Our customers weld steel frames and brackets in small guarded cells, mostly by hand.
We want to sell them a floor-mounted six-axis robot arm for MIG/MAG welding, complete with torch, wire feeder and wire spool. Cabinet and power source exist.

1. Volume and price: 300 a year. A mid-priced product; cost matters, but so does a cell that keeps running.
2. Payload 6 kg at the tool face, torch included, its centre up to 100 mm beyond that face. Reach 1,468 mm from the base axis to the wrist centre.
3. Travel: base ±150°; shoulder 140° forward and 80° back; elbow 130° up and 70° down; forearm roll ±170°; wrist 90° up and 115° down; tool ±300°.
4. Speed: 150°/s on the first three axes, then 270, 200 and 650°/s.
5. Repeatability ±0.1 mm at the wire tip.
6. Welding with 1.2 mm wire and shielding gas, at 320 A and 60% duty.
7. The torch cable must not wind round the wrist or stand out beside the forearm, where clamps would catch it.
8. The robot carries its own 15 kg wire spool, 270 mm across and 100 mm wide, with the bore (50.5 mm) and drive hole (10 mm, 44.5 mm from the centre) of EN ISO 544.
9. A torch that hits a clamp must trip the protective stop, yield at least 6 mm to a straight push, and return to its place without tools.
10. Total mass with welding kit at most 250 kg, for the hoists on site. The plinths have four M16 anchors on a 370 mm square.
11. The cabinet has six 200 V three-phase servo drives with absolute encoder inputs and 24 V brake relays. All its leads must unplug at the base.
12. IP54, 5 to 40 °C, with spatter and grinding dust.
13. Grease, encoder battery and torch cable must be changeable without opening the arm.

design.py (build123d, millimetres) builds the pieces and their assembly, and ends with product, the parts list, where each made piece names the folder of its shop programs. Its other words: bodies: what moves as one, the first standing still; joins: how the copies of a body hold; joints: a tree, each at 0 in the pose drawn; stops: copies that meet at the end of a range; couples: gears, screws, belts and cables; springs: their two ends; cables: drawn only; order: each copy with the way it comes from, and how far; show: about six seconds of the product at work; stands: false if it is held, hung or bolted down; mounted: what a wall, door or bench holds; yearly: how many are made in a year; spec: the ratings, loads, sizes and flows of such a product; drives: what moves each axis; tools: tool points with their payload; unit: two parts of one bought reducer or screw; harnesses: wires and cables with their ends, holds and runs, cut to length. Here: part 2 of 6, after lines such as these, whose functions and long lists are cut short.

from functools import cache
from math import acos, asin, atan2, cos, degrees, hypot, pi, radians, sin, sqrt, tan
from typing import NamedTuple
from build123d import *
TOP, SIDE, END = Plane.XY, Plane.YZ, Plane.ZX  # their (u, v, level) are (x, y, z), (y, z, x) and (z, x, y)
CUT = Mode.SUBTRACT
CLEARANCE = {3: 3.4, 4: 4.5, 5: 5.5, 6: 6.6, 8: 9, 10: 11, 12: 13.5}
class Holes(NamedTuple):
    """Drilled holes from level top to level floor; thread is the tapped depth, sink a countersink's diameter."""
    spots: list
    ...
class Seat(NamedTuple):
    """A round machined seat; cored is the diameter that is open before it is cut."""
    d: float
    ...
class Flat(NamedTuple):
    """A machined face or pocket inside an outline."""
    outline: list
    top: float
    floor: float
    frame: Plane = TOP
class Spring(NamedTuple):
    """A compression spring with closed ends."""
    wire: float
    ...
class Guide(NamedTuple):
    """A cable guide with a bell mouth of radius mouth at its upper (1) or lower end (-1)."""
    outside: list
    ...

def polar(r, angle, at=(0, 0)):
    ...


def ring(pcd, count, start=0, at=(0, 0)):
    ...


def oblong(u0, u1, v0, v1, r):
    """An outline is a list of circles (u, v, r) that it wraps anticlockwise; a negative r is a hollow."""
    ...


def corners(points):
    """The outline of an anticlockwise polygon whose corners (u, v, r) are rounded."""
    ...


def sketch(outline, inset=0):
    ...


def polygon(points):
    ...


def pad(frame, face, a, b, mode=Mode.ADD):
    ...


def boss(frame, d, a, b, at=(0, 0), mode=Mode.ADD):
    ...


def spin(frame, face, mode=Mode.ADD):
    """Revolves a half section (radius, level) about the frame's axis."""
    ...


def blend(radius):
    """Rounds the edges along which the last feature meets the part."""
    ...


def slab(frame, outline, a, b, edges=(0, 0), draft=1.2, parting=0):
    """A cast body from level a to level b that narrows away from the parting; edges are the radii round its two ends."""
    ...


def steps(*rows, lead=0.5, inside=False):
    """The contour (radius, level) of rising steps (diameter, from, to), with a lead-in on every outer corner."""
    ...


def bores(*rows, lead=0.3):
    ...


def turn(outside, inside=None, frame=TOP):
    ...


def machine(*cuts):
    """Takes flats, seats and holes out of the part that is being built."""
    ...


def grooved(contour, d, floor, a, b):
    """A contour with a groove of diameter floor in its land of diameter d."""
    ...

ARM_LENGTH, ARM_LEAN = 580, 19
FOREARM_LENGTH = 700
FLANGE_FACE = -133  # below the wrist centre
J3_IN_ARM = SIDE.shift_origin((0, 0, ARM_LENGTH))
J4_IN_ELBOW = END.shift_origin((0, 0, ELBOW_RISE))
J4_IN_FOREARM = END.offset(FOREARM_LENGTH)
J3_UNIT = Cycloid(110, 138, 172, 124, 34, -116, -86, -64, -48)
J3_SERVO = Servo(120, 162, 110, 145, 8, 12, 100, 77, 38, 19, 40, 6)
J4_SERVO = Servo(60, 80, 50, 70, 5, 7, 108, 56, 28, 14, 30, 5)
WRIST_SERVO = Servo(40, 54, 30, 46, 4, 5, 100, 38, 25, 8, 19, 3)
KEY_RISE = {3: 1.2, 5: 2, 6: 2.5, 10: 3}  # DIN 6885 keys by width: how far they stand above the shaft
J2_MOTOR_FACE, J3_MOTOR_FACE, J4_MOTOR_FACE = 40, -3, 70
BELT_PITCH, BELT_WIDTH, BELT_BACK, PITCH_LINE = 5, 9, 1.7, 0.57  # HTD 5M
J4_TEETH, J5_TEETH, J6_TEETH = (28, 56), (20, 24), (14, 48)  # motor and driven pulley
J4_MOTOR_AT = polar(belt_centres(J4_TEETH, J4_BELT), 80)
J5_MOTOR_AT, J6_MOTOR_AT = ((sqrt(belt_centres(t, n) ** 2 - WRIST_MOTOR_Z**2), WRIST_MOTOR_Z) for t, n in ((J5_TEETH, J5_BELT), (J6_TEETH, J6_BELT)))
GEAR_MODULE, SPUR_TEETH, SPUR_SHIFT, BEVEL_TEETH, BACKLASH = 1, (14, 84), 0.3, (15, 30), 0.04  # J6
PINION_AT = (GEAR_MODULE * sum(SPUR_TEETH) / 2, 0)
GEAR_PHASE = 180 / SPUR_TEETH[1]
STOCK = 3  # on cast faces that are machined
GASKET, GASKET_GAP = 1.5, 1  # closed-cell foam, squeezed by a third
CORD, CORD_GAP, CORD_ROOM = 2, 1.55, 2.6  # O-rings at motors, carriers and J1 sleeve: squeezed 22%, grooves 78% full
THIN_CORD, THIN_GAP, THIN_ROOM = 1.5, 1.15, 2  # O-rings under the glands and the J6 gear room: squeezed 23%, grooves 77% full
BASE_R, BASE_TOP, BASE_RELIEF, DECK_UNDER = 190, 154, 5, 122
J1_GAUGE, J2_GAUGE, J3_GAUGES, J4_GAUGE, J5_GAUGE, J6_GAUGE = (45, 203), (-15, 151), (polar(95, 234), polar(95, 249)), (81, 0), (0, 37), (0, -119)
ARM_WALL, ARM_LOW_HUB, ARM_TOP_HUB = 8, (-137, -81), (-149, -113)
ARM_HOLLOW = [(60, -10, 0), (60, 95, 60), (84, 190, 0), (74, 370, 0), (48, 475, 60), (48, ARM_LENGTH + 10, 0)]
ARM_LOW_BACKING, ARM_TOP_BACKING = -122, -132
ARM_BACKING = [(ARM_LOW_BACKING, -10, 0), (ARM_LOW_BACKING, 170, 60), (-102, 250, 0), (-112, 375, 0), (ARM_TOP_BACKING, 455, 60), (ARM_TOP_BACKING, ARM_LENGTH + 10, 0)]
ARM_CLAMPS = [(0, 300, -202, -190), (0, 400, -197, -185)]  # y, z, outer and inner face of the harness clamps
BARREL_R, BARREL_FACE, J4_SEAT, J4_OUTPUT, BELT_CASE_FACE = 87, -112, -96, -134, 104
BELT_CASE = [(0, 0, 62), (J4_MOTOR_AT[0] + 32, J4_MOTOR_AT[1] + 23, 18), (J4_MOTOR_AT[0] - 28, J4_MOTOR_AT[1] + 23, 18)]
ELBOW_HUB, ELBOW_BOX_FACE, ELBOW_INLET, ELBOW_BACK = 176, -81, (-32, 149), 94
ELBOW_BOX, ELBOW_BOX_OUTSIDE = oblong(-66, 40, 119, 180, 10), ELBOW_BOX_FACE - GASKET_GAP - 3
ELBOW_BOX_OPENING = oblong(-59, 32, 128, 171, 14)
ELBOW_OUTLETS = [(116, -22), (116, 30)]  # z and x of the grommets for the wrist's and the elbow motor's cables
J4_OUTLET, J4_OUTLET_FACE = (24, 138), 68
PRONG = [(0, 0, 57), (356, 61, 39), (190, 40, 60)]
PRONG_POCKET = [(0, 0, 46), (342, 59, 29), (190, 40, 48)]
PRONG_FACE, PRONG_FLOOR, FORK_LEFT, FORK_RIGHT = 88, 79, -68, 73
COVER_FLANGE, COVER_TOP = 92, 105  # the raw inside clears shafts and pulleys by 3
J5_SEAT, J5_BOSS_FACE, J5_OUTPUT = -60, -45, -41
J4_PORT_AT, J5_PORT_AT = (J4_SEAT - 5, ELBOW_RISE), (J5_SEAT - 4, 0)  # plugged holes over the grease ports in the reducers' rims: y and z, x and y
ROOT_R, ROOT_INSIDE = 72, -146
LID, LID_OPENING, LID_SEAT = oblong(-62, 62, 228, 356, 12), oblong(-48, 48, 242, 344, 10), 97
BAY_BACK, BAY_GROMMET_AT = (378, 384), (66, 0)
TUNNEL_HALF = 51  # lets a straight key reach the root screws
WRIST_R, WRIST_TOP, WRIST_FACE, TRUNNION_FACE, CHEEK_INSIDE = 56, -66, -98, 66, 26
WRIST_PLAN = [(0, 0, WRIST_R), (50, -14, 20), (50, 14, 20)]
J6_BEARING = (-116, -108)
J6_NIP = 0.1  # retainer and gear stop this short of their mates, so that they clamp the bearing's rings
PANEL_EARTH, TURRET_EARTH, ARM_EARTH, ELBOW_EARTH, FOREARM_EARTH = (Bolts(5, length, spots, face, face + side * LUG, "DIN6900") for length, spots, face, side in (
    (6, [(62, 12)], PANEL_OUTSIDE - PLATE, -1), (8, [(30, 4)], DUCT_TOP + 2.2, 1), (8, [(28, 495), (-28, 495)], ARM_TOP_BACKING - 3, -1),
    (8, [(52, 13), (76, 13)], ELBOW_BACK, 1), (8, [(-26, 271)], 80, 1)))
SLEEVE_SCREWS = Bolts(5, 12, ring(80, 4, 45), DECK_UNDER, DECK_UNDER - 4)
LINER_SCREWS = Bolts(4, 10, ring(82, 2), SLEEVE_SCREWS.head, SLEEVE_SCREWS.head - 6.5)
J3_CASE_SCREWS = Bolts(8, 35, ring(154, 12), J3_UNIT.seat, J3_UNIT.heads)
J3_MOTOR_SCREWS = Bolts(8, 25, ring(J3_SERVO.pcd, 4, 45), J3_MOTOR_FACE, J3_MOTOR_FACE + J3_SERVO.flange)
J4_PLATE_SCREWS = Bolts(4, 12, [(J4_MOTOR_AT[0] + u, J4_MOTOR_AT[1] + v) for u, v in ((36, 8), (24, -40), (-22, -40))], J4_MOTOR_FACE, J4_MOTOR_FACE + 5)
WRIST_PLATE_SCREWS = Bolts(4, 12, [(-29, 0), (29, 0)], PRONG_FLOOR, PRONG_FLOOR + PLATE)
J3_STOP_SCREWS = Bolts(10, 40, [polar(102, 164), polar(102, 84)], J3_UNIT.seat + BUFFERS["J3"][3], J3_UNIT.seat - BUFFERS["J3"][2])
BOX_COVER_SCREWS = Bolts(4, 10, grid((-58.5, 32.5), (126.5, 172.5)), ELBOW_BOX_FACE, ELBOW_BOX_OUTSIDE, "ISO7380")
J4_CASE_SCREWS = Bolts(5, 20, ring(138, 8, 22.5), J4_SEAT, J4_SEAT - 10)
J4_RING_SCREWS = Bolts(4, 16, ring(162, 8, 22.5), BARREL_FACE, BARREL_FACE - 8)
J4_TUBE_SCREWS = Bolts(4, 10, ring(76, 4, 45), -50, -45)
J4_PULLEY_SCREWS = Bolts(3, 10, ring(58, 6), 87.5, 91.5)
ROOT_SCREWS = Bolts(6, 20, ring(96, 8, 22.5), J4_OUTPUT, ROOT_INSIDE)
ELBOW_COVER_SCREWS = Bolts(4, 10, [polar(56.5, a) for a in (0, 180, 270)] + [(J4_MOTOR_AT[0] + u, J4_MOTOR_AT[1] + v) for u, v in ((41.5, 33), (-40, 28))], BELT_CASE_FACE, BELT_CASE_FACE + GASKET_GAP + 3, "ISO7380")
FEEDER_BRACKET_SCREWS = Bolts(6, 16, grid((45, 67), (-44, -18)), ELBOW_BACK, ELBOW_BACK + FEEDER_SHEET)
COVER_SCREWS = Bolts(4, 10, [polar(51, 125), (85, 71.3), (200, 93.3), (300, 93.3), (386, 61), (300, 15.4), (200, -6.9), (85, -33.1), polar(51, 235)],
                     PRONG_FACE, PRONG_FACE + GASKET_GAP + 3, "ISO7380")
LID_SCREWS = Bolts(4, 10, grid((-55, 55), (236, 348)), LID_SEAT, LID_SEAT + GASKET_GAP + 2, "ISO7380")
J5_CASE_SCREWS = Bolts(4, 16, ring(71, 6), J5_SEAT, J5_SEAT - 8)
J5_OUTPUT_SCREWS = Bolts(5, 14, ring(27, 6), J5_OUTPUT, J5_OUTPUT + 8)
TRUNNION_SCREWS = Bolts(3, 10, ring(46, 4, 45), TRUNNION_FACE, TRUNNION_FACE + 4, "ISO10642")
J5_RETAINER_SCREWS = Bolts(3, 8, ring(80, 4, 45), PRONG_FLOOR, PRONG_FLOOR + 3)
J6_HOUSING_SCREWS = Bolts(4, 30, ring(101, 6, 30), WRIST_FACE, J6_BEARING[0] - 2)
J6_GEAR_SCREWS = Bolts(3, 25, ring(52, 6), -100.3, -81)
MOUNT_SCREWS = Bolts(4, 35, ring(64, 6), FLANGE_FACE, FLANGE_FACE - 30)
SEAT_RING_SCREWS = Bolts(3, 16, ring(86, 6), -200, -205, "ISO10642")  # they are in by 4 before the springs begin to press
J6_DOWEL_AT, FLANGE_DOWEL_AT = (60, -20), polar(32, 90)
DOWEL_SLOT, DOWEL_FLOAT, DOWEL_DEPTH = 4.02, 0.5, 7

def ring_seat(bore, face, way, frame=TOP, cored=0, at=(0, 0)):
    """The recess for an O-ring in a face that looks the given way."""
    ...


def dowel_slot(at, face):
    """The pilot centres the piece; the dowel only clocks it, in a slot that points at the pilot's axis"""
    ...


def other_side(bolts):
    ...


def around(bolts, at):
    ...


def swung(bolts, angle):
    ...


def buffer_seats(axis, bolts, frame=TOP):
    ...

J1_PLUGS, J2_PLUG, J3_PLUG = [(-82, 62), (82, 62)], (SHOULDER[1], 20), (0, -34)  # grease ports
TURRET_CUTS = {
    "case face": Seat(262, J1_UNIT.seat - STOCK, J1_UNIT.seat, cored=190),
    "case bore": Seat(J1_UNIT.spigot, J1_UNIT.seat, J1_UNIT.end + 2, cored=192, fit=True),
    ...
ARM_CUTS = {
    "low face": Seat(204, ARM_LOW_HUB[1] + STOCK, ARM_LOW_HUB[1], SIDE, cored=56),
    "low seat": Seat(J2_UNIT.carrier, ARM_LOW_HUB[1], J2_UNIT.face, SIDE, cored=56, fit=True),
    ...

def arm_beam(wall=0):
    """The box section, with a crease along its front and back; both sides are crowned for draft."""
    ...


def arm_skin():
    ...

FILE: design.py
@cache
def arm_rooms():
    with BuildPart() as part:
        add(arm_beam(ARM_WALL))
        pad(SIDE, sketch(corners(ARM_HOLLOW + [(-y, z, r) for y, z, r in ARM_HOLLOW[::-1]])), -230, -60, Mode.INTERSECT)
        fillet(edges(Select.NEW).filter_by_position(Axis.Z, 1, ARM_LENGTH - 1), 5)
        pad(Plane.XZ, sketch(corners([(-230, -10, 0), *ARM_BACKING, (-230, ARM_LENGTH + 10, 0)])), -110, 110, Mode.INTERSECT)
        fillet(edges(Select.NEW).filter_by_position(Axis.Z, 1, ARM_LENGTH - 1), 4)
        boss(SIDE, 184, ARM_LOW_HUB[0] + 2, -60, mode=CUT)
        boss(J3_IN_ARM, 126, ARM_TOP_HUB[0] + 5, -60, mode=CUT)
        spin(SIDE, sketch(corners([(0, -222, 0), (77, -222, 0), (75, ARM_LOW_HUB[0] + 3, 3), (44, ARM_LOW_HUB[0] + 3, 4), (38, -112, 5), (0, -112, 0)])))
        for spot in ARM_EARTH.spots:
            boss(SIDE, 14, ARM_EARTH.face - STOCK, ARM_TOP_BACKING + 2, spot, CUT)
        spin(J3_IN_ARM, polygon([(0, -200), (56, -200), (54, -144), (0, -144)]))
        pad(SIDE, sketch(oblong(-45, 45, 476, 550, 10)), -200, -176)
        for y, z, outer, inner in ARM_CLAMPS:
            boss(SIDE, 26, outer - 5, inner, (y, z), CUT)
    with BuildPart() as dishes:  # room for the input gears' screws
        spin(SIDE, polygon([(0, -96), (28, -96), (32, -75), (0, -75)]))
        spin(J3_IN_ARM, polygon([(0, -122), (18, -122), (21, -107), (0, -107)]))
    return part.part, dishes.part


def make_lower_arm():
    with BuildPart() as part:
        add(arm_skin())
        add(arm_rooms(), mode=CUT)
        machine(*ARM_CUTS.values())
    return part.part


# ---------------------------------------------------------------- elbow

J4_POCKET = [(0, 0, 51.5), (J4_MOTOR_AT[0] + 24, J4_MOTOR_AT[1] + 16, 20), (J4_MOTOR_AT[0] - 24.5, J4_MOTOR_AT[1] + 25.5, 10.5)]
ELBOW_CUTS = {
    "case face": Seat(182, J3_UNIT.seat - STOCK, J3_UNIT.seat, SIDE, cored=100),
    "case bore": Seat(J3_UNIT.spigot, J3_UNIT.seat, J3_UNIT.end + 2, SIDE, cored=114, fit=True),
    "stop faces": Holes(J3_STOP_SCREWS.spots, 36, J3_UNIT.seat - STOCK, J3_UNIT.seat, SIDE, flat=True),
    "stop seats": buffer_seats("J3", J3_STOP_SCREWS, SIDE),
    "J3 gauge hole": Holes([J3_GAUGES[1]], 6, -66.5, -53, SIDE, reamed=True),
    "case screws": J3_CASE_SCREWS.tapped(SIDE),
    "stop screws": J3_STOP_SCREWS.tapped(SIDE),
    "box face": Flat(oblong(-72, 46, 116, 186, 2), ELBOW_BOX_FACE - STOCK, ELBOW_BOX_FACE, SIDE),
    "box opening": Flat(ELBOW_BOX_OPENING, ELBOW_BOX_FACE, ELBOW_BOX_FACE + 9, SIDE),
    "box screws": BOX_COVER_SCREWS.tapped(SIDE),
    "motor face": Seat(165, 50, J3_MOTOR_FACE, SIDE, cored=100),
    "motor ring": ring_seat(J3_SERVO.pilot, J3_MOTOR_FACE, 1, SIDE, 100),
    "motor pilot": Seat(J3_SERVO.pilot, J3_MOTOR_FACE - CORD_GAP, J3_UNIT.end + 1, SIDE, cored=102, fit=True),
    "motor screws": J3_MOTOR_SCREWS.tapped(SIDE),
    "side grommet face": Holes([J4_OUTLET], 30, J4_OUTLET_FACE + 4, J4_OUTLET_FACE, SIDE, flat=True),
    "side grommet": Holes([J4_OUTLET], 20, J4_OUTLET_FACE, J4_OUTLET_FACE - 8, SIDE),
    "barrel face": Seat(200, BARREL_FACE - STOCK, BARREL_FACE, J4_IN_ELBOW, cored=140),
    "J4 recess": Seat(150, BARREL_FACE, J4_SEAT, J4_IN_ELBOW, cored=116, fit=True),
    "J4 bore": Seat(124, J4_SEAT, -74, J4_IN_ELBOW, cored=116, fit=True),
    "J4 screws": J4_CASE_SCREWS.tapped(J4_IN_ELBOW),
    "ring screws": J4_RING_SCREWS.tapped(J4_IN_ELBOW),
    "J4 gauge hole": Holes([J4_GAUGE], 5, BARREL_FACE, BARREL_FACE + 11, J4_IN_ELBOW, reamed=True),
    "belt case face": Flat(oblong(-66, 72, -66, 156, 2), BELT_CASE_FACE + STOCK, BELT_CASE_FACE, J4_IN_ELBOW),
    "belt pocket": Flat(J4_POCKET, BELT_CASE_FACE, J4_MOTOR_FACE, J4_IN_ELBOW),
    "motor window": Flat(oblong(J4_MOTOR_AT[0] - 31, J4_MOTOR_AT[0] + 31, J4_MOTOR_AT[1] - 33, J4_MOTOR_AT[1] + 31.5, 6.5), BELT_CASE_FACE, J4_MOTOR_FACE - 10, J4_IN_ELBOW),
    "tube bearing": Seat(84.98, J4_MOTOR_FACE, J4_MOTOR_FACE - 10, J4_IN_ELBOW, cored=76, fit=True),
    "back face": Flat(oblong(32, 134, -66, 52, 11), ELBOW_BACK + STOCK + 1, ELBOW_BACK, END),
    "plate screws": J4_PLATE_SCREWS.tapped(J4_IN_ELBOW, through=9),
    "cover screws": ELBOW_COVER_SCREWS.tapped(J4_IN_ELBOW),
    "bracket screws": FEEDER_BRACKET_SCREWS.tapped(END),
    "earth screw": ELBOW_EARTH.tapped(END),
    "back grommets": Holes(ELBOW_OUTLETS, 25, ELBOW_BACK, ELBOW_BACK - 7, END),
    "plug": Holes([J3_PLUG], 10, 90, 42, END, thread=16),
    "J4 right port": Holes([J4_PORT_AT], 6, BARREL_R, BARREL_R - 16, SIDE, thread=13.5),
    "J4 left port": Holes([J4_PORT_AT], 6, -BARREL_R, 16 - BARREL_R, SIDE, thread=13.5),
}


@cache
def elbow_skin():
    neck = [(0, 0, 86), (79, 50, 19), (78, 160, 20), (-80, 160, 20), (-90, 93, 10)]  # its front leans out to a crease
    flank = corners([(0, -100, 0), (120, -100, 0), (120, 190, 0), (72, 190, 0), (62, 120, 60), (19, 28, 0), (0, 12, 0)])
    front = BARREL_FACE - STOCK
    with BuildPart() as part:
        add(slab(SIDE, neck, -58, 76, (3, 0), draft=1))
        pad(Plane.XZ, sketch(flank), -130, 130, CUT)
        blend(6)
        add(slab(SIDE, [(-70, -10, 17), (-60, 150, 10), (-102, 150, 11), (-100, 30, 14)], -61, -48, (3, 3)))  # rib up the left edge
        blend(4)
        spin(SIDE.rotated((90, 0, 0)), polygon([(0, J3_UNIT.seat - STOCK), (ELBOW_HUB / 2, J3_UNIT.seat - STOCK), (ELBOW_HUB / 2 + 1, -30), (84, -26), (0, -26)]))
        blend(2.5)
        spin(J4_IN_ELBOW, sketch(corners([(0, front, 0), (BARREL_R, front, 0), (BARREL_R, -84, 6), (77, -68, 10), (77, 69, 8), (0, 69, 0)])))
        blend(2.5)
        add(slab(J4_IN_ELBOW, BELT_CASE, J4_MOTOR_FACE - 8, BELT_CASE_FACE + STOCK, (3, 0), draft=0))
        add(slab(SIDE, ELBOW_BOX, ELBOW_BOX_FACE - STOCK, -40, draft=1.5))  # cable box
        blend(2)
        add(slab(SIDE, oblong(-44, -24, -122, -72, 4), -66.5, -56, (1.5, 1.5)))  # gauge lug
        for spot in J3_STOP_SCREWS.spots:
            boss(SIDE, 33, J3_UNIT.seat - STOCK, -33.5, spot)
        boss(SIDE, 34, 40, J4_OUTLET_FACE + 2, J4_OUTLET)
        blend(3)
    return part.part


@cache
def elbow_rooms():
    """The J3 grease room, and the dry room for the J4 drive and the cables"""
    with BuildPart() as grease:
        spin(SIDE, polygon([(0, -70), (59, -70), (58, -49), (52, -42), (52, -0.5), (79, -0.5), (80, 60), (0, 60)]))
    with BuildPart() as dry:
        pad(Plane.XZ, sketch(corners([(-50, 60, 6), (18, 60, 6), (52, 110, 20), (58, 175, 6), (-50, 175, 6)])), 5 - ELBOW_BACK, 72)
        boss(SIDE, 182, -80, 80, mode=CUT)
        pad(END, sketch(oblong(30, 92, -70, 0, 6)), 76, 100, CUT)
        boss(END, 14, 80, 100, ELBOW_EARTH.spots[1], CUT)
        pad(J4_IN_ELBOW, sketch(oblong(-64, 0, -80, 80, 6)), J4_MOTOR_FACE - 14, 100, CUT)
        for spot in J3_STOP_SCREWS.spots:
            boss(SIDE, 26, -70, -33, spot, CUT)
        spin(J4_IN_ELBOW, sketch(corners([(0, -118, 0), (72, -118, 0), (71, J4_SEAT - STOCK, 0), (59, J4_SEAT - STOCK, 0), (59, -78, 0), (70, -66, 6), (70, 56, 8), (39, 56, 0), (39, 80, 0), (0, 80, 0)])))
        pad(J4_IN_ELBOW, sketch(J4_POCKET, 2.5), J4_MOTOR_FACE + STOCK, BELT_CASE_FACE + 6)
        pad(SIDE, sketch(oblong(-60, 33, 127, 172, 6)), ELBOW_BOX_FACE + 8, -40)
        boss(SIDE, 27, 30, J4_OUTLET_FACE - 6, J4_OUTLET)
    return grease.part, dry.part


def make_elbow_housing():
    with BuildPart() as part:
        add(elbow_skin())
        add(elbow_rooms(), mode=CUT)
        machine(*ELBOW_CUTS.values())
    return part.part


# ---------------------------------------------------------------- forearm

# Neck: y, half width, bottom, top, corner radius
NECK_ROWS = [(290, 64, 12, 92, 20), (345, 65, -4, 95, 22), (410, 66, -30, 93, 32), (480, 68, -58, 80, 52), (548, 70, -70, 70, 68)]
NECK_ROOM_ROWS = [(BAY_BACK[1], 59, -12, 88, 20), (430, 60, -32, 83, 31), (480, 61, -51, 73, 45), (540, 61, -61, 62, 59)]
KEY_HOLE, KEY_HOLES = 12, [ROOT_SCREWS.spots[0], ROOT_SCREWS.spots[-1]]  # the two top root screws are tightened from the motor bay


def prong_cuts(side, motor):
    """What both prongs have: cover face, belt pocket, motor window and their threads."""
    name, hand = ("right", lambda bolts: bolts) if side > 0 else ("left", other_side)
    return {
        f"{name} face": Flat(oblong(-62, 400, -62, 105, 2), side * (PRONG_FACE + STOCK), side * PRONG_FACE, SIDE),
        f"{name} pocket": Flat(PRONG_POCKET, side * PRONG_FACE, side * PRONG_FLOOR, SIDE),
        f"{name} window": Flat(oblong(motor[0] - 23, motor[0] + 23, motor[1] - 22, motor[1] + 30, 5.5), side * PRONG_FLOOR, side * (PRONG_FLOOR - 9), SIDE),
        f"{name} plate screws": hand(around(WRIST_PLATE_SCREWS, motor)).tapped(SIDE, through=8),
        f"{name} cover screws": hand(COVER_SCREWS).tapped(SIDE),
    }


FOREARM_CUTS = {
    **prong_cuts(-1, J5_MOTOR_AT),
    "J5 recess": Seat(80, -PRONG_FLOOR, J5_SEAT, SIDE, cored=56),
    "J5 bore": Seat(63, J5_SEAT, J5_BOSS_FACE + STOCK + 1, SIDE, cored=56, fit=True),
    "J5 boss face": Seat(96, J5_BOSS_FACE + STOCK + 1, J5_BOSS_FACE, SIDE, cored=62),  # 2 clear of the wrist
    **prong_cuts(1, J6_MOTOR_AT),
    "retainer bore": Seat(72, PRONG_FLOOR, FORK_RIGHT - 1, SIDE, cored=64, fit=True),
    "J5 screws": J5_CASE_SCREWS.tapped(SIDE),
    "J5 gauge hole": Holes([J5_GAUGE], 4, J5_SEAT, J5_BOSS_FACE + 3, SIDE, reamed=True),
    "J5 top port": Holes([J5_PORT_AT], 6, 54, 37, thread=15),
    "J5 low port": Holes([J5_PORT_AT], 6, -54, -37, thread=15),
    "retainer screws": J5_RETAINER_SCREWS.tapped(SIDE, through=6),
    "root face": Seat(150, J4_OUTPUT + 3 + STOCK, J4_OUTPUT + 3, J4_IN_FOREARM, cored=62),
    "root seat": Seat(120, J4_OUTPUT + 3, J4_OUTPUT, J4_IN_FOREARM, cored=62, fit=True),
    "root bore": Seat(70, J4_OUTPUT, ROOT_INSIDE - 4, J4_IN_FOREARM, cored=62),
    "root inside": Seat(110, ROOT_INSIDE - 5.5, ROOT_INSIDE, J4_IN_FOREARM, cored=70),
    "root screws": ROOT_SCREWS.from_behind(J4_IN_FOREARM),
    "J4 gauge hole": Holes([J4_GAUGE], 5, J4_OUTPUT, J4_OUTPUT - 17, J4_IN_FOREARM, reamed=True),
    "lid seat": Flat([(u, v, r + 1) for u, v, r in LID], LID_SEAT + 4, LID_SEAT),
    "earth face": Holes(FOREARM_EARTH.spots, 18, FOREARM_EARTH.face + STOCK, FOREARM_EARTH.face, flat=True),
    "earth screw": FOREARM_EARTH.tapped(),
    "lid screws": LID_SCREWS.tapped(through=9),
}


@cache
def forearm_skin():
    root = J4_OUTPUT + 3 + STOCK
    with BuildPart() as part:
        add(slab(SIDE, [(y, z, r + 1) for y, z, r in PRONG], -PRONG_FACE - STOCK, PRONG_FACE + STOCK, draft=1))
        loft([END.offset(y) * sketch(oblong(low, high, -half, half, r)) for y, half, low, high, r in NECK_ROWS])
        blend(6)
        spin(J4_IN_FOREARM, sketch(corners([(0, -156, 0), (ROOT_R + 1, -156, 1), (ROOT_R + 1, root, 0), (0, root, 0)])))
        pad(END, sketch(oblong(-90, 140, FORK_LEFT, FORK_RIGHT, 6)), -70, 150, CUT)
        loft([END.offset(150) * sketch(oblong(-90, 89, FORK_LEFT, FORK_RIGHT, 6)), END.offset(190) * sketch(oblong(-90, 72, -TUNNEL_HALF - 3, TUNNEL_HALF + 3, 6))], ruled=True, mode=CUT)
        with BuildPart(mode=CUT):  # the torch cable's tunnel, open below
            pad(END, sketch(oblong(-120, 27, -TUNNEL_HALF, TUNNEL_HALF, 10)), 180, 500)
            pad(TOP, sketch(oblong(-TUNNEL_HALF - 1, TUNNEL_HALF + 1, 100, 490, 44)), -130, 40, Mode.INTERSECT)
        pad(TOP, sketch(oblong(-70, 70, 199, 282, 14)), -40, 25.5, CUT)
        blend(3)
        spin(SIDE, sketch(corners([(0, FORK_LEFT - 2, 0), (52, FORK_LEFT - 2, 0), (47, FORK_LEFT + 4, 4), (46, J5_BOSS_FACE + STOCK, 5), (0, J5_BOSS_FACE + STOCK, 0)])))
        blend(4)
        with Locations((FORK_LEFT, -59, 4)):  # dimple in the left prong's edge
            Sphere(5, mode=CUT)
        add(slab(SIDE, oblong(FOREARM_LENGTH + J4_OUTPUT - 14, FOREARM_LENGTH + J4_OUTPUT, ROOT_R - 8, J4_GAUGE[0] + 7, 3), -8, 8, (2, 2)))  # gauge lug
    return part.part


@cache
def forearm_rooms():
    """The motor bay in the bridge, the hollow neck, the belt pockets and the cored bores"""
    inside = FOREARM_LENGTH + ROOT_INSIDE - 2.5
    with BuildPart() as bay:
        loft([END.offset(y) * sketch(oblong(low, high, -half, half, r)) for y, half, low, high, r in NECK_ROOM_ROWS])
        spin(END, polygon([(0, 535), (58, 535), (57, inside), (32, inside), (32, inside + 24), (0, inside + 24)]))
        pad(SIDE, sketch(corners([(197, 33, 5), (BAY_BACK[0], 33, 2.5), (BAY_BACK[0], 90, 5), (197, 90, 5)])), 8 - PRONG_FLOOR, PRONG_FLOOR - 8)
        pad(TOP, sketch(LID_OPENING), 80, 104)
        boss(TOP, 15, 30, FOREARM_EARTH.face + STOCK, FOREARM_EARTH.spots[0], CUT)
        boss(END, 25, BAY_BACK[0] - 5, BAY_BACK[1] + 5, BAY_GROMMET_AT)
        for spot in KEY_HOLES:
            boss(END, KEY_HOLE, BAY_BACK[0] - 5, BAY_BACK[1] + 5, spot)
    with BuildPart() as prongs:
        for side in (-1, 1):
            loft([SIDE.offset(side * x) * sketch(PRONG_POCKET, inset) for x, inset in ((PRONG_FLOOR + STOCK, 3.5), (PRONG_FACE + STOCK + 2, 2.5))], ruled=True)
        boss(SIDE, 58, -PRONG_FACE, J5_BOSS_FACE + STOCK + 2)
        boss(SIDE, 66, FORK_RIGHT - 2, PRONG_FACE)
    return bay.part, prongs.part


def make_forearm():
    with BuildPart() as part:
        add(forearm_skin())
        add(forearm_rooms(), mode=CUT)
        machine(*FOREARM_CUTS.values())
    return part.part


COVER_HUMP = [(0, 0, 51), (345, 60, 25), (190, 40, 45)]


def cover_cuts(side):
    screws = COVER_SCREWS._replace(face=side * PRONG_FACE, head=side * (COVER_SCREWS.head - GASKET_GAP))
    return {
        "face": Flat(oblong(-62, 400, -62, 105, 2), side * (PRONG_FACE - STOCK), side * PRONG_FACE),
        "screws": screws.from_behind(),
        "heads": screws.sunk(side * COVER_TOP),
    }


@cache
def cover_casting(side):
    with BuildPart() as part:
        add(slab(TOP, [(y, z, r - 1) for y, z, r in PRONG], PRONG_FACE - STOCK, COVER_FLANGE, draft=2))
        add(slab(TOP, COVER_HUMP, COVER_FLANGE - 1, COVER_TOP, (0, 4), draft=14))
        blend(2)
        add(slab(TOP, [(y, z, r - 5.5) for y, z, r in COVER_HUMP], PRONG_FACE - STOCK - 1, COVER_TOP - 4, (0, 1.5), draft=8), mode=CUT)
        if side < 0:
            mirror(about=TOP, mode=Mode.REPLACE)
    return part.part


def make_right_prong_cover():
    with BuildPart() as part:
        add(cover_casting(1))
        machine(*cover_cuts(1).values())
    return part.part


def make_left_prong_cover():
    with BuildPart() as part:
        add(cover_casting(-1))
        machine(*cover_cuts(-1).values())
    return part.part


# ---------------------------------------------------------------- wrist body

# The pinion's lower bearing stands on the shim that sets the bevel mesh; the upper one slides in its seat under a wave spring
PINION_BEARINGS, PINION_SHIM, WAVE_SPRING = (-103.5, -31), (13, 18.9, 0.5), (15, 18.8, 1.5)
PINION_SEATS = PINION_BEARINGS[0] - PINION_SHIM[2], PINION_BEARINGS[1] + 6 + WAVE_SPRING[2]
J6_SEAL_BACK, TRUNNION_RING, TRUNNION_RING_GAP = -70, (39, 1), 0.75
WRIST_CUTS = {
    "face": Flat(oblong(-60, 74, -60, 60, 2), WRIST_FACE - STOCK, WRIST_FACE),
    "gear room": Seat(90, WRIST_FACE, -78, cored=56, fit=True),
    "seal seat": Seat(72, -78, J6_SEAL_BACK + 1.5, cored=56, fit=True),
    "collar way": Seat(63, J6_SEAL_BACK + 1.5, WRIST_TOP + 1, cored=56),
    "guide way": Seat(57, WRIST_TOP + 1, WRIST_TOP + 5.5, cored=52),
    "pinion way": Holes([PINION_AT], 18.5, WRIST_FACE, PINION_SEATS[1], flat=True),
    "bearing way": Seat(19.2, WRIST_FACE, -32, cored=18.5, at=PINION_AT, fit=True),
    "pinion bearing": Seat(19, -32, PINION_SEATS[1], cored=18.5, at=PINION_AT),
    "bevel way": Holes([PINION_AT], 15, PINION_SEATS[1], -12, flat=True),
    "housing screws": J6_HOUSING_SCREWS.tapped(),
    "dowel": Holes([J6_DOWEL_AT], 4, WRIST_FACE, WRIST_FACE + DOWEL_DEPTH, reamed=True),
    "trunnion face": Seat(80, TRUNNION_FACE + STOCK + 1, TRUNNION_FACE, SIDE, cored=30),
    "trunnion ring": Seat(TRUNNION_RING[0] + 2 * TRUNNION_RING[1], TRUNNION_FACE, TRUNNION_FACE - TRUNNION_RING_GAP, SIDE, cored=30),
    "trunnion bore": Seat(38, TRUNNION_FACE - TRUNNION_RING_GAP, CHEEK_INSIDE - 2, SIDE, cored=30, fit=True),
    "head face": Seat(37, J5_OUTPUT + 12, J5_OUTPUT_SCREWS.head, SIDE),
    "trunnion screws": TRUNNION_SCREWS.tapped(SIDE),
    "output face": Seat(98, -58, J5_OUTPUT - 2, SIDE),
    "output seat": Seat(38, J5_OUTPUT - 2, J5_OUTPUT, SIDE, fit=True),
    "output screws": J5_OUTPUT_SCREWS.from_behind(SIDE),
    "gauge hole": Holes([J5_GAUGE], 4, J5_OUTPUT - 2, -29, SIDE, reamed=True),
    "gear port": Holes([(-86, 0)], 6, WRIST_R, WRIST_R - 16, Plane(Rot(0, 0, 30) * END.location), thread=13.5),  # grease ports
    "bevel port": Holes([(0, PINION_AT[0])], 6, 27.5, 14, END, thread=11),
}


@cache
def wrist_skin():
    with BuildPart() as part:
        add(slab(TOP, WRIST_PLAN, WRIST_FACE - STOCK, WRIST_TOP, (0, 2), draft=0))
        add(slab(SIDE, [(0, 0, 27.5), (-22, -76, 8), (22, -76, 8)], CHEEK_INSIDE, TRUNNION_FACE + STOCK, (5, 5), draft=0))  # right cheek, round the J6 shafts
        blend(3)
        spin(SIDE.rotated((90, 0, 0)), sketch(corners([(0, J5_OUTPUT - 4.5, 0), (42, J5_OUTPUT - 4.5, 0), (42, -35, 3), (30, -30, 3), (0, -30, 0)])))
        add(slab(TOP, [(-44, -17, 8), (-40, -17, 6), (-40, 17, 6), (-44, 17, 8)], WRIST_TOP - 6, -25, draft=0))  # left cheek
        blend(3)
        boss(SIDE, 3, TRUNNION_FACE - 12, TRUNNION_FACE - 3.5, (-27, 0))  # J5 sight mark
    return part.part


@cache
def wrist_rooms():
    with BuildPart() as gear:
        spin(TOP, polygon([(0, -104), (42.5, -104), (42, -81), (29, -81), (29, -65), (22, -52), (0, -52)]))
    with BuildPart() as bevel:
        boss(SIDE, 32, CHEEK_INSIDE - 2, TRUNNION_FACE + 6)
    return gear.part, bevel.part

def make_wrist_body():
    with BuildPart() as part:
        add(wrist_skin())
        add(wrist_rooms(), mode=CUT)
        machine(*WRIST_CUTS.values())
    return part.part


# ---------------------------------------------------------------- turned pieces: outside and inside contours


def plain(d, a, b):
    return [(d / 2, a), (d / 2, b)]


def in_seat(seat, short, start=None):
    """The step of a plastic piece that lies in a seat and ends short of its floor."""
    return seat.d - 0.2, start or seat.top, seat.floor - short


def turned(contours, *cuts):
    with BuildPart() as part:
        turn(*contours)
        if cuts:
            machine(*cuts)
    return part.part


# The pieces inside the joints, down to the J6 gear
SLEEVE_RING, SLEEVE_TOP, J1_CABLE_WAY = 130, 255, 56
J1_SLEEVE = (grooved(steps((92, SLEEVE_SCREWS.head, DECK_UNDER), (64.95, DECK_UNDER, SLEEVE_TOP), lead=1), 64.95, 65 - 2 * CORD_GAP, SLEEVE_RING - CORD_ROOM / 2, SLEEVE_RING + CORD_ROOM / 2),
             bores((60, SLEEVE_SCREWS.head, SLEEVE_TOP), lead=1))
# The cables touch only acetal in J1: a liner in the fixed sleeve, and above it a guide that turns with the turret, behind its lip seal
LINER_FACE = SLEEVE_SCREWS.head - 11
J1_LINER = Guide(steps((96, LINER_FACE, LINER_SCREWS.face), (59.8, LINER_SCREWS.face, SLEEVE_TOP)), J1_CABLE_WAY, 7, -1)
J1_LINER_CUTS = {"sleeve screws' heads": Holes(SLEEVE_SCREWS.spots, 9.5, LINER_FACE, LINER_SCREWS.face + 0.5, flat=True), "heads": LINER_SCREWS.sunk(LINER_FACE), "screws": LINER_SCREWS.clear()}
J1_GUIDE = Guide(steps(*(in_seat(TURRET_CUTS[name], short) for name, short in (("guide seat", 0), ("guide way", 1))), lead=0.3), J1_CABLE_WAY, 8.5)
J4_SLEEVE = steps((75.9, J4_OUTPUT, J4_OUTPUT + 3), (51.9, J4_OUTPUT + 3, BARREL_FACE), (50, BARREL_FACE, BELT_CASE_FACE + 6)), plain(46, J4_OUTPUT, BELT_CASE_FACE + 6)
J4_TUBE = (steps((86, -50, -45), (68.4, -45, J4_MOTOR_FACE - 10), (65.02, J4_MOTOR_FACE - 10, 74), (63.92, 74, J4_PULLEY_SCREWS.face)),
           bores((60, -50, -47), (56, -47, 76), (52, 76, J4_PULLEY_SCREWS.face)))
J4_RING = ([(72, -130), (76, -126), (76, -120), *steps((2 * BARREL_R, -120, BARREL_FACE), (149.95, BARREL_FACE, BARREL_FACE + 2))],
           bores((123, -130, -121), (140, -121, BARREL_FACE), (147, BARREL_FACE, BARREL_FACE + 2)))
J4_RING_CUTS = {"screws": J4_RING_SCREWS.from_behind(), "gauge way": Holes([J4_GAUGE], 6, BARREL_FACE, J4_RING_SCREWS.head - 0.5)}
SHAFT_BEARINGS, SHAFT_SEAL = (72, 82), (14, 22, 3)  # the seal runs between the bearings and keeps the bevels' grease from the belt
TRUNNION = (steps((37.97, TRUNNION_FACE - 4, TRUNNION_FACE), (54, TRUNNION_FACE, 70), (33.5, 70, 72), (30.01, 72, 79), (28, 79, 90.5), lead=0.3),
            bores((32, TRUNNION_FACE - 4, TRUNNION_FACE - 1.5), (19.6, TRUNNION_FACE - 1.5, 72), (22, 72, 90.5)))
TRUNNION_GROOVE = (23, 88, 89.1)  # DIN 472, 22 x 1
# The reducer's bearing locates the wrist; the support bearing floats 1 mm each way in its retainer
J5_RETAINER = steps((71.96, 68, PRONG_FLOOR), (88, PRONG_FLOOR, PRONG_FLOOR + 3)), bores((55, 68, 71), (42, 71, PRONG_FLOOR + 1), (38.5, PRONG_FLOOR + 1, PRONG_FLOOR + 3))
J6_SHAFT = steps((5.99, 60, 71.5), (10.01, 71.5, 78), (12.5, 78, 78.6), (SHAFT_SEAL[0], 78.6, 81.4), (12.5, 81.4, SHAFT_BEARINGS[1]),
                 (10.01, SHAFT_BEARINGS[1], 88.5), (9.99, 88.5, 99), lead=0.3), None
J6_KEY = (3, 90.5, 98.5)  # width, from, to
J6_KEY_SEAT = Flat([(0, J6_KEY[1], J6_KEY[0] / 2), (0, J6_KEY[2] + 2, J6_KEY[0] / 2)], 5, 5 + KEY_RISE[J6_KEY[0]] - J6_KEY[0], SIDE)
BEVEL_PINS = (2.5, 12, 19.5), (3, 14, 13.5)  # diameter, length and distance from the apex, in the bevel pinion and in the wheel
J6_SHAFT_PIN = Holes([(0, PINION_AT[0] + BEVEL_PINS[0][2])], BEVEL_PINS[0][0], 3, -4, SIDE)
PINION_TIP, GEAR_TIP = (GEAR_MODULE * (n + 2 + 2 * x) for n, x in zip(SPUR_TEETH, (SPUR_SHIFT, -SPUR_SHIFT)))
PINION_FACE, GEAR_FACE, SPLIT_FACE = (-95.5, -81), (-95, -85), (-85, -81.6)
J6_PINION = steps((8.005, -103.5, -97.5), (10.5, -97.5, PINION_FACE[0]), (PINION_TIP, *PINION_FACE), (10.5, PINION_FACE[1], -31), (8.005, -31, -24), (7.99, -24, -7), lead=0.3), None
J6_PINION_PIN = Holes([(0, -BEVEL_PINS[1][2])], BEVEL_PINS[1][0], 4, -5, SIDE)
WRIST_BORE, GEAR_TOP = 44, J6_SEAL_BACK - 1
# The torch cable leans on a guide that stands still in the wrist, behind the lip seal, and so stays off the turning gear
J6_GUIDE = Guide(steps(in_seat(WRIST_CUTS["seal seat"], 0, J6_SEAL_BACK), in_seat(WRIST_CUTS["collar way"], 0.5), (55, WRIST_TOP + 0.5, WRIST_TOP + 4.5), lead=0.3), WRIST_BORE, 4.5)
SPLIT_BORE, SPLIT_LAND = 63, 62.95
GEAR_GROOVE = (59.9, -81.55, -79.4)  # DIN 471, 63 x 2
J6_GEAR = (grooved(steps((65, J6_BEARING[1], GEAR_FACE[0]), (GEAR_TIP, *GEAR_FACE), (SPLIT_LAND, GEAR_FACE[1], -77.7), lead=0.3)[:-1], SPLIT_LAND, *GEAR_GROOVE) + steps((62, -77.6, GEAR_TOP), lead=0.3)[1:],
           bores((60, J6_BEARING[1], J6_GEAR_SCREWS.face + J6_NIP), (WRIST_BORE, J6_GEAR_SCREWS.face + J6_NIP, GEAR_TOP)))
J6_GEAR_CUTS = {"heads": J6_GEAR_SCREWS.sunk(GEAR_TOP), "screws": J6_GEAR_SCREWS.clear()}
# The split gear is wound on by one tooth against three springs, which lie half in it and half in the gear: 2.7 N m close the mesh's backlash
SPLIT_GEAR = steps((GEAR_TIP, *SPLIT_FACE), lead=0.3), bores((SPLIT_BORE, *SPLIT_FACE))
GEAR_SPRING, GEAR_SPRING_R, GEAR_SPRING_ANGLES = Spring(0.7, 4, 7, 12.7, 10), 35.8, (60, 180, 300)
J6_GAUGE_SIDE = Plane(Rot(0, 0, 105) * SIDE.location)
TOOL_FLANGE = (steps((84, FLANGE_FACE, -123), (65, -123, J6_BEARING[0]), (59.98, *J6_BEARING), (59.95, J6_BEARING[1], J6_GEAR_SCREWS.face)),
               bores((56, FLANGE_FACE, FLANGE_FACE + 3), (WRIST_BORE, FLANGE_FACE + 3, J6_GEAR_SCREWS.face)))
TOOL_FLANGE_CUTS = {"gear screws": swung(J6_GEAR_SCREWS, GEAR_PHASE).tapped(), "mount screws": MOUNT_SCREWS.tapped(),
                    "dowel": Holes([FLANGE_DOWEL_AT], 4, FLANGE_FACE, FLANGE_FACE + DOWEL_DEPTH, reamed=True), "gauge hole": Holes([J6_GAUGE], 3, 32.5, 20, J6_GAUGE_SIDE, reamed=True)}
J6_RETAINER = steps((110, -122, J6_BEARING[0])), bores((71, -122, J6_BEARING[0]))
J6_RETAINER_CUTS = {"heads": J6_HOUSING_SCREWS.sunk(-122)._replace(d=7.4), "screws": J6_HOUSING_SCREWS.clear()._replace(floor=J6_BEARING[0] + 0.5),
                    "gauge hole": Holes([J6_GAUGE], 3, 55, 33, J6_GAUGE_SIDE, reamed=True)}


def make_j1_sleeve():
    return turned(J1_SLEEVE, SLEEVE_SCREWS.clear(), LINER_SCREWS.tapped(through=4))


def belled(guide, *cuts):
    with BuildPart() as part:
        turn(*guide.contours)
        fillet(part.faces().sort_by(Axis.Z)[-(guide.end > 0)].inner_wires()[0].edges(), guide.mouth)
        if cuts:
            machine(*cuts)
    return part.part


def make_j1_liner():
    return belled(J1_LINER, *J1_LINER_CUTS.values())


def make_j1_guide():
    return belled(J1_GUIDE)


def make_j6_guide():
    return belled(J6_GUIDE)


def make_j4_sleeve():
    return turned(J4_SLEEVE)


def make_j4_drive_tube():
    return turned(J4_TUBE, J4_TUBE_SCREWS.from_behind(), J4_PULLEY_SCREWS.tapped())


def make_j4_seal_ring():
    return turned(J4_RING, *J4_RING_CUTS.values())


def make_trunnion():
    with BuildPart() as part:
        turn(*TRUNNION)
        boss(TOP, *TRUNNION_GROOVE, mode=CUT)
        machine(TRUNNION_SCREWS.clear())
    return part.part


def make_j5_retainer():
    return turned(J5_RETAINER, J5_RETAINER_SCREWS.clear())


def make_j6_input_shaft():
    return turned(J6_SHAFT, J6_KEY_SEAT, J6_SHAFT_PIN)


def tooth_gap(teeth, shift, play=BACKLASH):
    """One gap of a 20 degree involute gear, centred on +x."""
    pitch = GEAR_MODULE * teeth / 2
    base, root, tip = pitch * cos(radians(20)), pitch + GEAR_MODULE * (shift - 1.25), pitch + GEAR_MODULE * (shift + 1.1)

    def half(r):
        pressure = acos(min(base / r, 1))
        return degrees((pi / 2 - 2 * shift * tan(radians(20)) + play / GEAR_MODULE) / teeth + tan(pressure) - pressure - tan(radians(20)) + radians(20))

    radii = (max(base, root + 0.2), (max(base, root + 0.2) + tip) / 2, tip)
    with BuildSketch() as gap:
        with BuildLine():
            for side in (1, -1):
                Line(polar(root, side * half(radii[0])), polar(radii[0], side * half(radii[0])))
                ThreePointArc(*[polar(r, side * half(r)) for r in radii])
            Line(polar(root, half(radii[0])), polar(root, -half(radii[0])))
            Polyline(polar(tip, half(tip)), (tip + 1, 0), polar(tip, -half(tip)))
        make_face()
    return gap.face()


def cut_teeth(teeth, shift, face):
    gap = extrude(TOP.offset(face[0]) * tooth_gap(teeth, shift), face[1] - face[0], dir=(0, 0, 1), mode=Mode.PRIVATE)
    with PolarLocations(0, teeth):
        add(gap, mode=CUT)


def make_j6_pinion():
    with BuildPart() as part:
        turn(*J6_PINION)
        cut_teeth(SPUR_TEETH[0], SPUR_SHIFT, PINION_FACE)
        machine(J6_PINION_PIN)
    return part.part


def spring_pockets(side):
    """Pockets of the springs' free length in the gear (side -1) or the split gear; each bears on one end of its spring."""
    a, b = sorted((side * GEAR_SPRING.fitted / 2, side * (GEAR_SPRING.fitted / 2 - GEAR_SPRING.free)))
    outline = oblong(GEAR_SPRING_R - 3.1, GEAR_SPRING_R + 3.1, a, b, 1.1)
    return [Flat(outline, GEAR_FACE[1], GEAR_FACE[1] + side * (GEAR_SPRING.outer / 2 + 0.05), TOP.rotated((0, 0, angle))) for angle in GEAR_SPRING_ANGLES]


def make_j6_split_gear():
    with BuildPart() as part:
        turn(*SPLIT_GEAR)
        cut_teeth(SPUR_TEETH[1], -SPUR_SHIFT, SPLIT_FACE)
        machine(*spring_pockets(1))
    return part.part


def make_spring(spring):
    return collar(spring.outer - 2 * spring.wire, spring.outer, spring.fitted)


def make_j6_gear():
    with BuildPart() as part:
        turn(*J6_GEAR)
        cut_teeth(SPUR_TEETH[1], -SPUR_SHIFT, GEAR_FACE)
        machine(*J6_GEAR_CUTS.values(), *spring_pockets(-1))
    return part.part


def make_tool_flange():
    """Hollow tool flange: 44 bore, 56 H7 recess, six M4 on a 64 circle and a 4 H7 dowel hole."""
    return turned(TOOL_FLANGE, *TOOL_FLANGE_CUTS.values())


def make_j6_retainer():
    return turned(J6_RETAINER, *J6_RETAINER_CUTS.values())


J6_HOUSING_FACE = J6_BEARING[0] + J6_NIP
J6_HOUSING_CUTS = {
    "hub way": Seat(71, J6_BEARING[1], WRIST_FACE + 3),
    "roller bearing": Seat(76, J6_HOUSING_FACE, J6_BEARING[1], fit=True),
    "screws": J6_HOUSING_SCREWS.clear()._replace(top=J6_HOUSING_FACE),
    "pinion bearing": Seat(19, WRIST_FACE + 2, PINION_SEATS[0], at=PINION_AT, fit=True),
    "pinion relief": Seat(13, PINION_SEATS[0], PINION_SEATS[0] - 0.5, at=PINION_AT),
    "dowel slot": dowel_slot(J6_DOWEL_AT, WRIST_FACE),
}
J6_SPIGOT = 89.92
# An O-ring runs round spigot and pinion bore, inside the screws
J6_RING_LINE = [(0, 0, 46.2), (*J6_HOUSING_SCREWS.spots[-1], -4.2), (*PINION_AT, 12.2), (*J6_HOUSING_SCREWS.spots[0], -4.2)]
J6_RING_GROOVE = Flat(J6_RING_LINE, WRIST_FACE, WRIST_FACE - THIN_GAP)


def make_j6_housing():
    with BuildPart() as part:
        pad(TOP, sketch(WRIST_PLAN), J6_HOUSING_FACE, WRIST_FACE)
        boss(TOP, J6_SPIGOT, WRIST_FACE, WRIST_FACE + 2)
        with BuildSketch(TOP.offset(WRIST_FACE)):
            add(sketch(J6_RING_LINE, -THIN_ROOM / 2))
            add(sketch(J6_RING_LINE, THIN_ROOM / 2), mode=CUT)
        extrude(amount=THIN_GAP, dir=(0, 0, -1), mode=CUT)
        machine(*J6_HOUSING_CUTS.values())
    return part.part


def j6_housing_ring():
    line = sketch(J6_RING_LINE).outer_wire()
    with BuildPart() as part:
        with BuildSketch(Plane(line @ 0, z_dir=line % 0)):
            Circle(THIN_CORD / 2)
        sweep(path=line)
    return part.part


# ---------------------------------------------------------------- pulleys and belts


class Pulley(NamedTuple):
    """An HTD 5M pulley: teeth from z = 0, one flange below, a keyway along +x, and a set screw that holds the key down."""
    teeth: int
    bore: float
    key: int = 0
    m: int = 0
    dish: float = 0
    hub: float = 0

    @property
    def tip(self):
        return self.teeth * BELT_PITCH / (2 * pi) - PITCH_LINE

    @property
    def contours(self):
        inside = [(self.bore, -PULLEY_FLANGE, self.hub), (self.dish, self.hub, PULLEY_WIDTH)] if self.dish else [(self.bore, -PULLEY_FLANGE, PULLEY_WIDTH)]
        return steps((round(2 * self.tip + 5), -PULLEY_FLANGE, 0), (2 * self.tip, 0, PULLEY_WIDTH), lead=0.3), bores(*inside)

    @property
    def key_top(self):
        return self.bore / 2 + KEY_RISE[self.key]

    @property
    def thread_start(self):
        return min(self.tip, self.key_top + 11)

    @property
    def groove(self):
        """The groove on +x: the rounded tip of a tooth, the root, the next tip, and three points in the air."""
        root, crest = self.tip - GROOVE_DEPTH + GROOVE_ROOT, self.tip - GROOVE_TIP
        half = GROOVE_FLARE + degrees(asin((GROOVE_ROOT + GROOVE_TIP - root * sin(radians(GROOVE_FLARE))) / crest))
        out = half + degrees(0.15 / self.tip)
        return [(*polar(crest, half), -GROOVE_TIP), (root, 0, GROOVE_ROOT), (*polar(crest, -half), -GROOVE_TIP),
                (*polar(self.tip + 0.03, -out), 0), (self.tip + 1, 0, 0), (*polar(self.tip + 0.03, out), 0)]


PULLEY_WIDTH, PULLEY_FLANGE, PULLEY_SCREW, KEY_ROOM = 11, 1.5, 3, 0.2
GROOVE_DEPTH, GROOVE_ROOT, GROOVE_TIP, GROOVE_FLARE = 2.16, 1.56, 0.48, 7  # the HTD 5M groove: depth, root and tip radius, and degrees a flank
WRIST_BELT_PLANE, J4_BELT_PLANE = 86, 79
PULLEY_WEB = J4_PULLEY_SCREWS._replace(face=J4_BELT_PLANE + PULLEY_WIDTH - J4_PULLEY_SCREWS.face, head=-PULLEY_FLANGE)  # the large J4 pulley is screwed to its tube's end
J4_PULLEYS = Pulley(J4_TEETH[0], J4_SERVO.shaft_d, J4_SERVO.key, 4), Pulley(J4_TEETH[1], 52, dish=64, hub=PULLEY_WEB.face)
J5_PULLEYS = Pulley(J5_TEETH[0], WRIST_SERVO.shaft_d, WRIST_SERVO.key, 3), Pulley(J5_TEETH[1], 10, 3, 4)
J6_PULLEYS = Pulley(J6_TEETH[0], WRIST_SERVO.shaft_d, WRIST_SERVO.key, 3), Pulley(J6_TEETH[1], 10, J6_KEY[0], 4, 30, 6)


def make_pulley(pulley):
    across = (0, PULLEY_SCREW)
    with BuildPart() as part:
        turn(*pulley.contours)
        groove = extrude(sketch(pulley.groove), PULLEY_WIDTH, dir=(0, 0, 1), mode=Mode.PRIVATE)
        with PolarLocations(0, pulley.teeth):
            add(groove, mode=CUT)
        if pulley.key:
            pad(TOP, sketch(oblong(0, pulley.key_top + KEY_ROOM, -pulley.key / 2, pulley.key / 2, 0)), -PULLEY_FLANGE, PULLEY_WIDTH, CUT)
            boss(SIDE, pulley.m, 0, pulley.tip + 1, across, CUT)
            if pulley.thread_start < pulley.tip:
                boss(SIDE, CLEARANCE[pulley.m], pulley.thread_start, pulley.tip + 1, across, CUT)
        else:
            machine(PULLEY_WEB.clear())
    return part.part


def make_belt(pulleys, motor):
    run = [(*motor, pulleys[0].tip), (0, 0, pulleys[1].tip)]
    with BuildPart() as part:
        pad(TOP, sketch(run, -BELT_BACK), 1, 1 + BELT_WIDTH)
        pad(TOP, sketch(run), 0, PULLEY_WIDTH, CUT)
    return part.part


# ---------------------------------------------------------------- torch

# The mount is a collision sensor
# Six springs press the torch's plate down with 350 N. It stands clear of the seat ring on three balls in radial vees, which centre and clock it.
# 27 to 53 N at the tip tilt it; one of two switches in series opens within 1 degree, and the plate meets the mount's shoulder at 5, with 39 N m on J5.
MOUNT_NOSE, MOUNT_SEAT, MOUNT_FLOOR, MOUNT_LIFT, MOUNT_BORE = SEAT_RING_SCREWS.head, SEAT_RING_SCREWS.face, -193, 7, 79
MOUNT_SHOULDER = MOUNT_FLOOR + MOUNT_LIFT
MOUNT_SPRING, MOUNT_SPRINGS, SPRING_FOOT = Spring(1.5, 10, 10, 37, 30), ring(64, 6, 30), MOUNT_FLOOR - 1.5
TILT_UNDER, SEAT_PILOT, SEAT_RIM = MOUNT_SEAT + 0.5, 93, MOUNT_SEAT + 2
BALL_D, BALL_CIRCLE, BALL_Z = 5, 69, MOUNT_SEAT + 1.2
BALLS, VEE_ROOT, VEE_LENGTH = ring(BALL_CIRCLE, 3), BALL_Z - BALL_D / sqrt(2), 2
SWITCH_R, SWITCH_ANGLES, SWITCH_TOP, TORCH_PIN_AT, TORCH_PIN = 32, (180, 60), -183, (20.2, 0), (3, 16)
SWITCHES = [polar(SWITCH_R, angle) for angle in SWITCH_ANGLES]
LOCK_HOLE_Z = -154.5  # a 4 mm pin through the mount's back holds the swivel while a slotted box spanner turns the cable's plug, down the wrist's bore
SHELL_NOSE, SOCKET_NOSE, SOCKET_COLLAR, SOCKET_FACE, NECK_SCREW_Z = -243, -237, -213, -208, -228
TORCH_MOUNT = (grooved([*steps((SEAT_PILOT - 0.04, MOUNT_SEAT, SEAT_RIM + 0.2), (97, SEAT_RIM + 0.2, -171), lead=0.3)[:-2], (48.5, -171),
                        (38.5, -157), (38.5, -148), (44, -148), (45, -147), (45, FLANGE_FACE - 1), (44, FLANGE_FACE),
                        (27.98, FLANGE_FACE), (27.98, FLANGE_FACE + 2), (27.5, FLANGE_FACE + 2.5)], 90, 88.4, -140, -138),
               bores((MOUNT_BORE, MOUNT_SEAT, MOUNT_SHOULDER), (51, MOUNT_SHOULDER, FLANGE_FACE + 2.5)))
TORCH_MOUNT_CUTS = {
    "heads": MOUNT_SCREWS.sunk(MOUNT_SHOULDER),
    "spring pockets": Holes(MOUNT_SPRINGS, MOUNT_SPRING.outer + 0.5, MOUNT_SHOULDER, SPRING_FOOT + MOUNT_SPRING.fitted, flat=True),
    **{f"switch room {k}": Flat([(*polar(SWITCH_R, angle), 5.5), (*polar(18, angle), 5.5)], MOUNT_SHOULDER, MOUNT_SCREWS.head) for k, angle in enumerate(SWITCH_ANGLES, 1)},
    "ring screws": SEAT_RING_SCREWS.tapped(),
    "screws": MOUNT_SCREWS.from_behind(),
    "dowel slot": dowel_slot(FLANGE_DOWEL_AT, FLANGE_FACE),
    "lock hole": Holes([(LOCK_HOLE_Z, 0)], 4.2, 38.5, 24, END),
}
SEAT_RING = [(46.5, MOUNT_NOSE), (48.5, MOUNT_NOSE + 2), (48.5, SEAT_RIM - 0.3), (48.2, SEAT_RIM)], bores((55, MOUNT_NOSE, MOUNT_SEAT), (SEAT_PILOT, MOUNT_SEAT, SEAT_RIM))
TILT_PLATE = [(38.8, TILT_UNDER), (39.1, TILT_UNDER + 0.3), (39.1, TILT_UNDER + 1.5), (38.5, MOUNT_FLOOR)], bores((35, TILT_UNDER, MOUNT_FLOOR))
TILT_PLATE_CUTS = {
    "spring seats": Holes(MOUNT_SPRINGS, MOUNT_SPRING.outer + 0.5, MOUNT_FLOOR, SPRING_FOOT, flat=True),
    "switch threads": Holes(SWITCHES, 5, MOUNT_FLOOR, MOUNT_SEAT - 3.2, thread=8.6),
    "ball holes": Holes(BALLS, BALL_D, TILT_UNDER, BALL_Z + BALL_D / 2, flat=True),
    "pin hole": Holes([TORCH_PIN_AT], TORCH_PIN[0], TILT_UNDER, MOUNT_SEAT + 5.2, reamed=True),
}
SOCKET_BUSH = steps((46, SOCKET_FACE, TILT_UNDER), (34.95, TILT_UNDER, MOUNT_FLOOR - 0.5), lead=0.3), bores((30.1, SOCKET_FACE, MOUNT_FLOOR - 0.5))
BUSH_PIN_HOLE = Holes([TORCH_PIN_AT], TORCH_PIN[0], SOCKET_FACE, MOUNT_SEAT + 2, reamed=True)
SOCKET_WASHER = steps((46, MOUNT_FLOOR, MOUNT_FLOOR + 3), lead=0.3), bores((30.2, MOUNT_FLOOR, MOUNT_FLOOR + 3))
NUT_SPRING = (30.5, 44, 1.2)  # pressed flat by the torch nut, it makes up for the insulators' creep
SOCKET_THREAD = (30, 1.5, -176, -193)  # diameter, pitch, start, end
PIN_THREAD, PIN_HOLE_END = (16, 1.5, SOCKET_THREAD[2], -191), -195
NECK_D, NECK_WALL, NECK_START, NECK_STRAIGHTS, NECK_BEND, NECK_R, NECK_THREAD = 16, 3.5, -203, (87, 46), 22, 80, 13
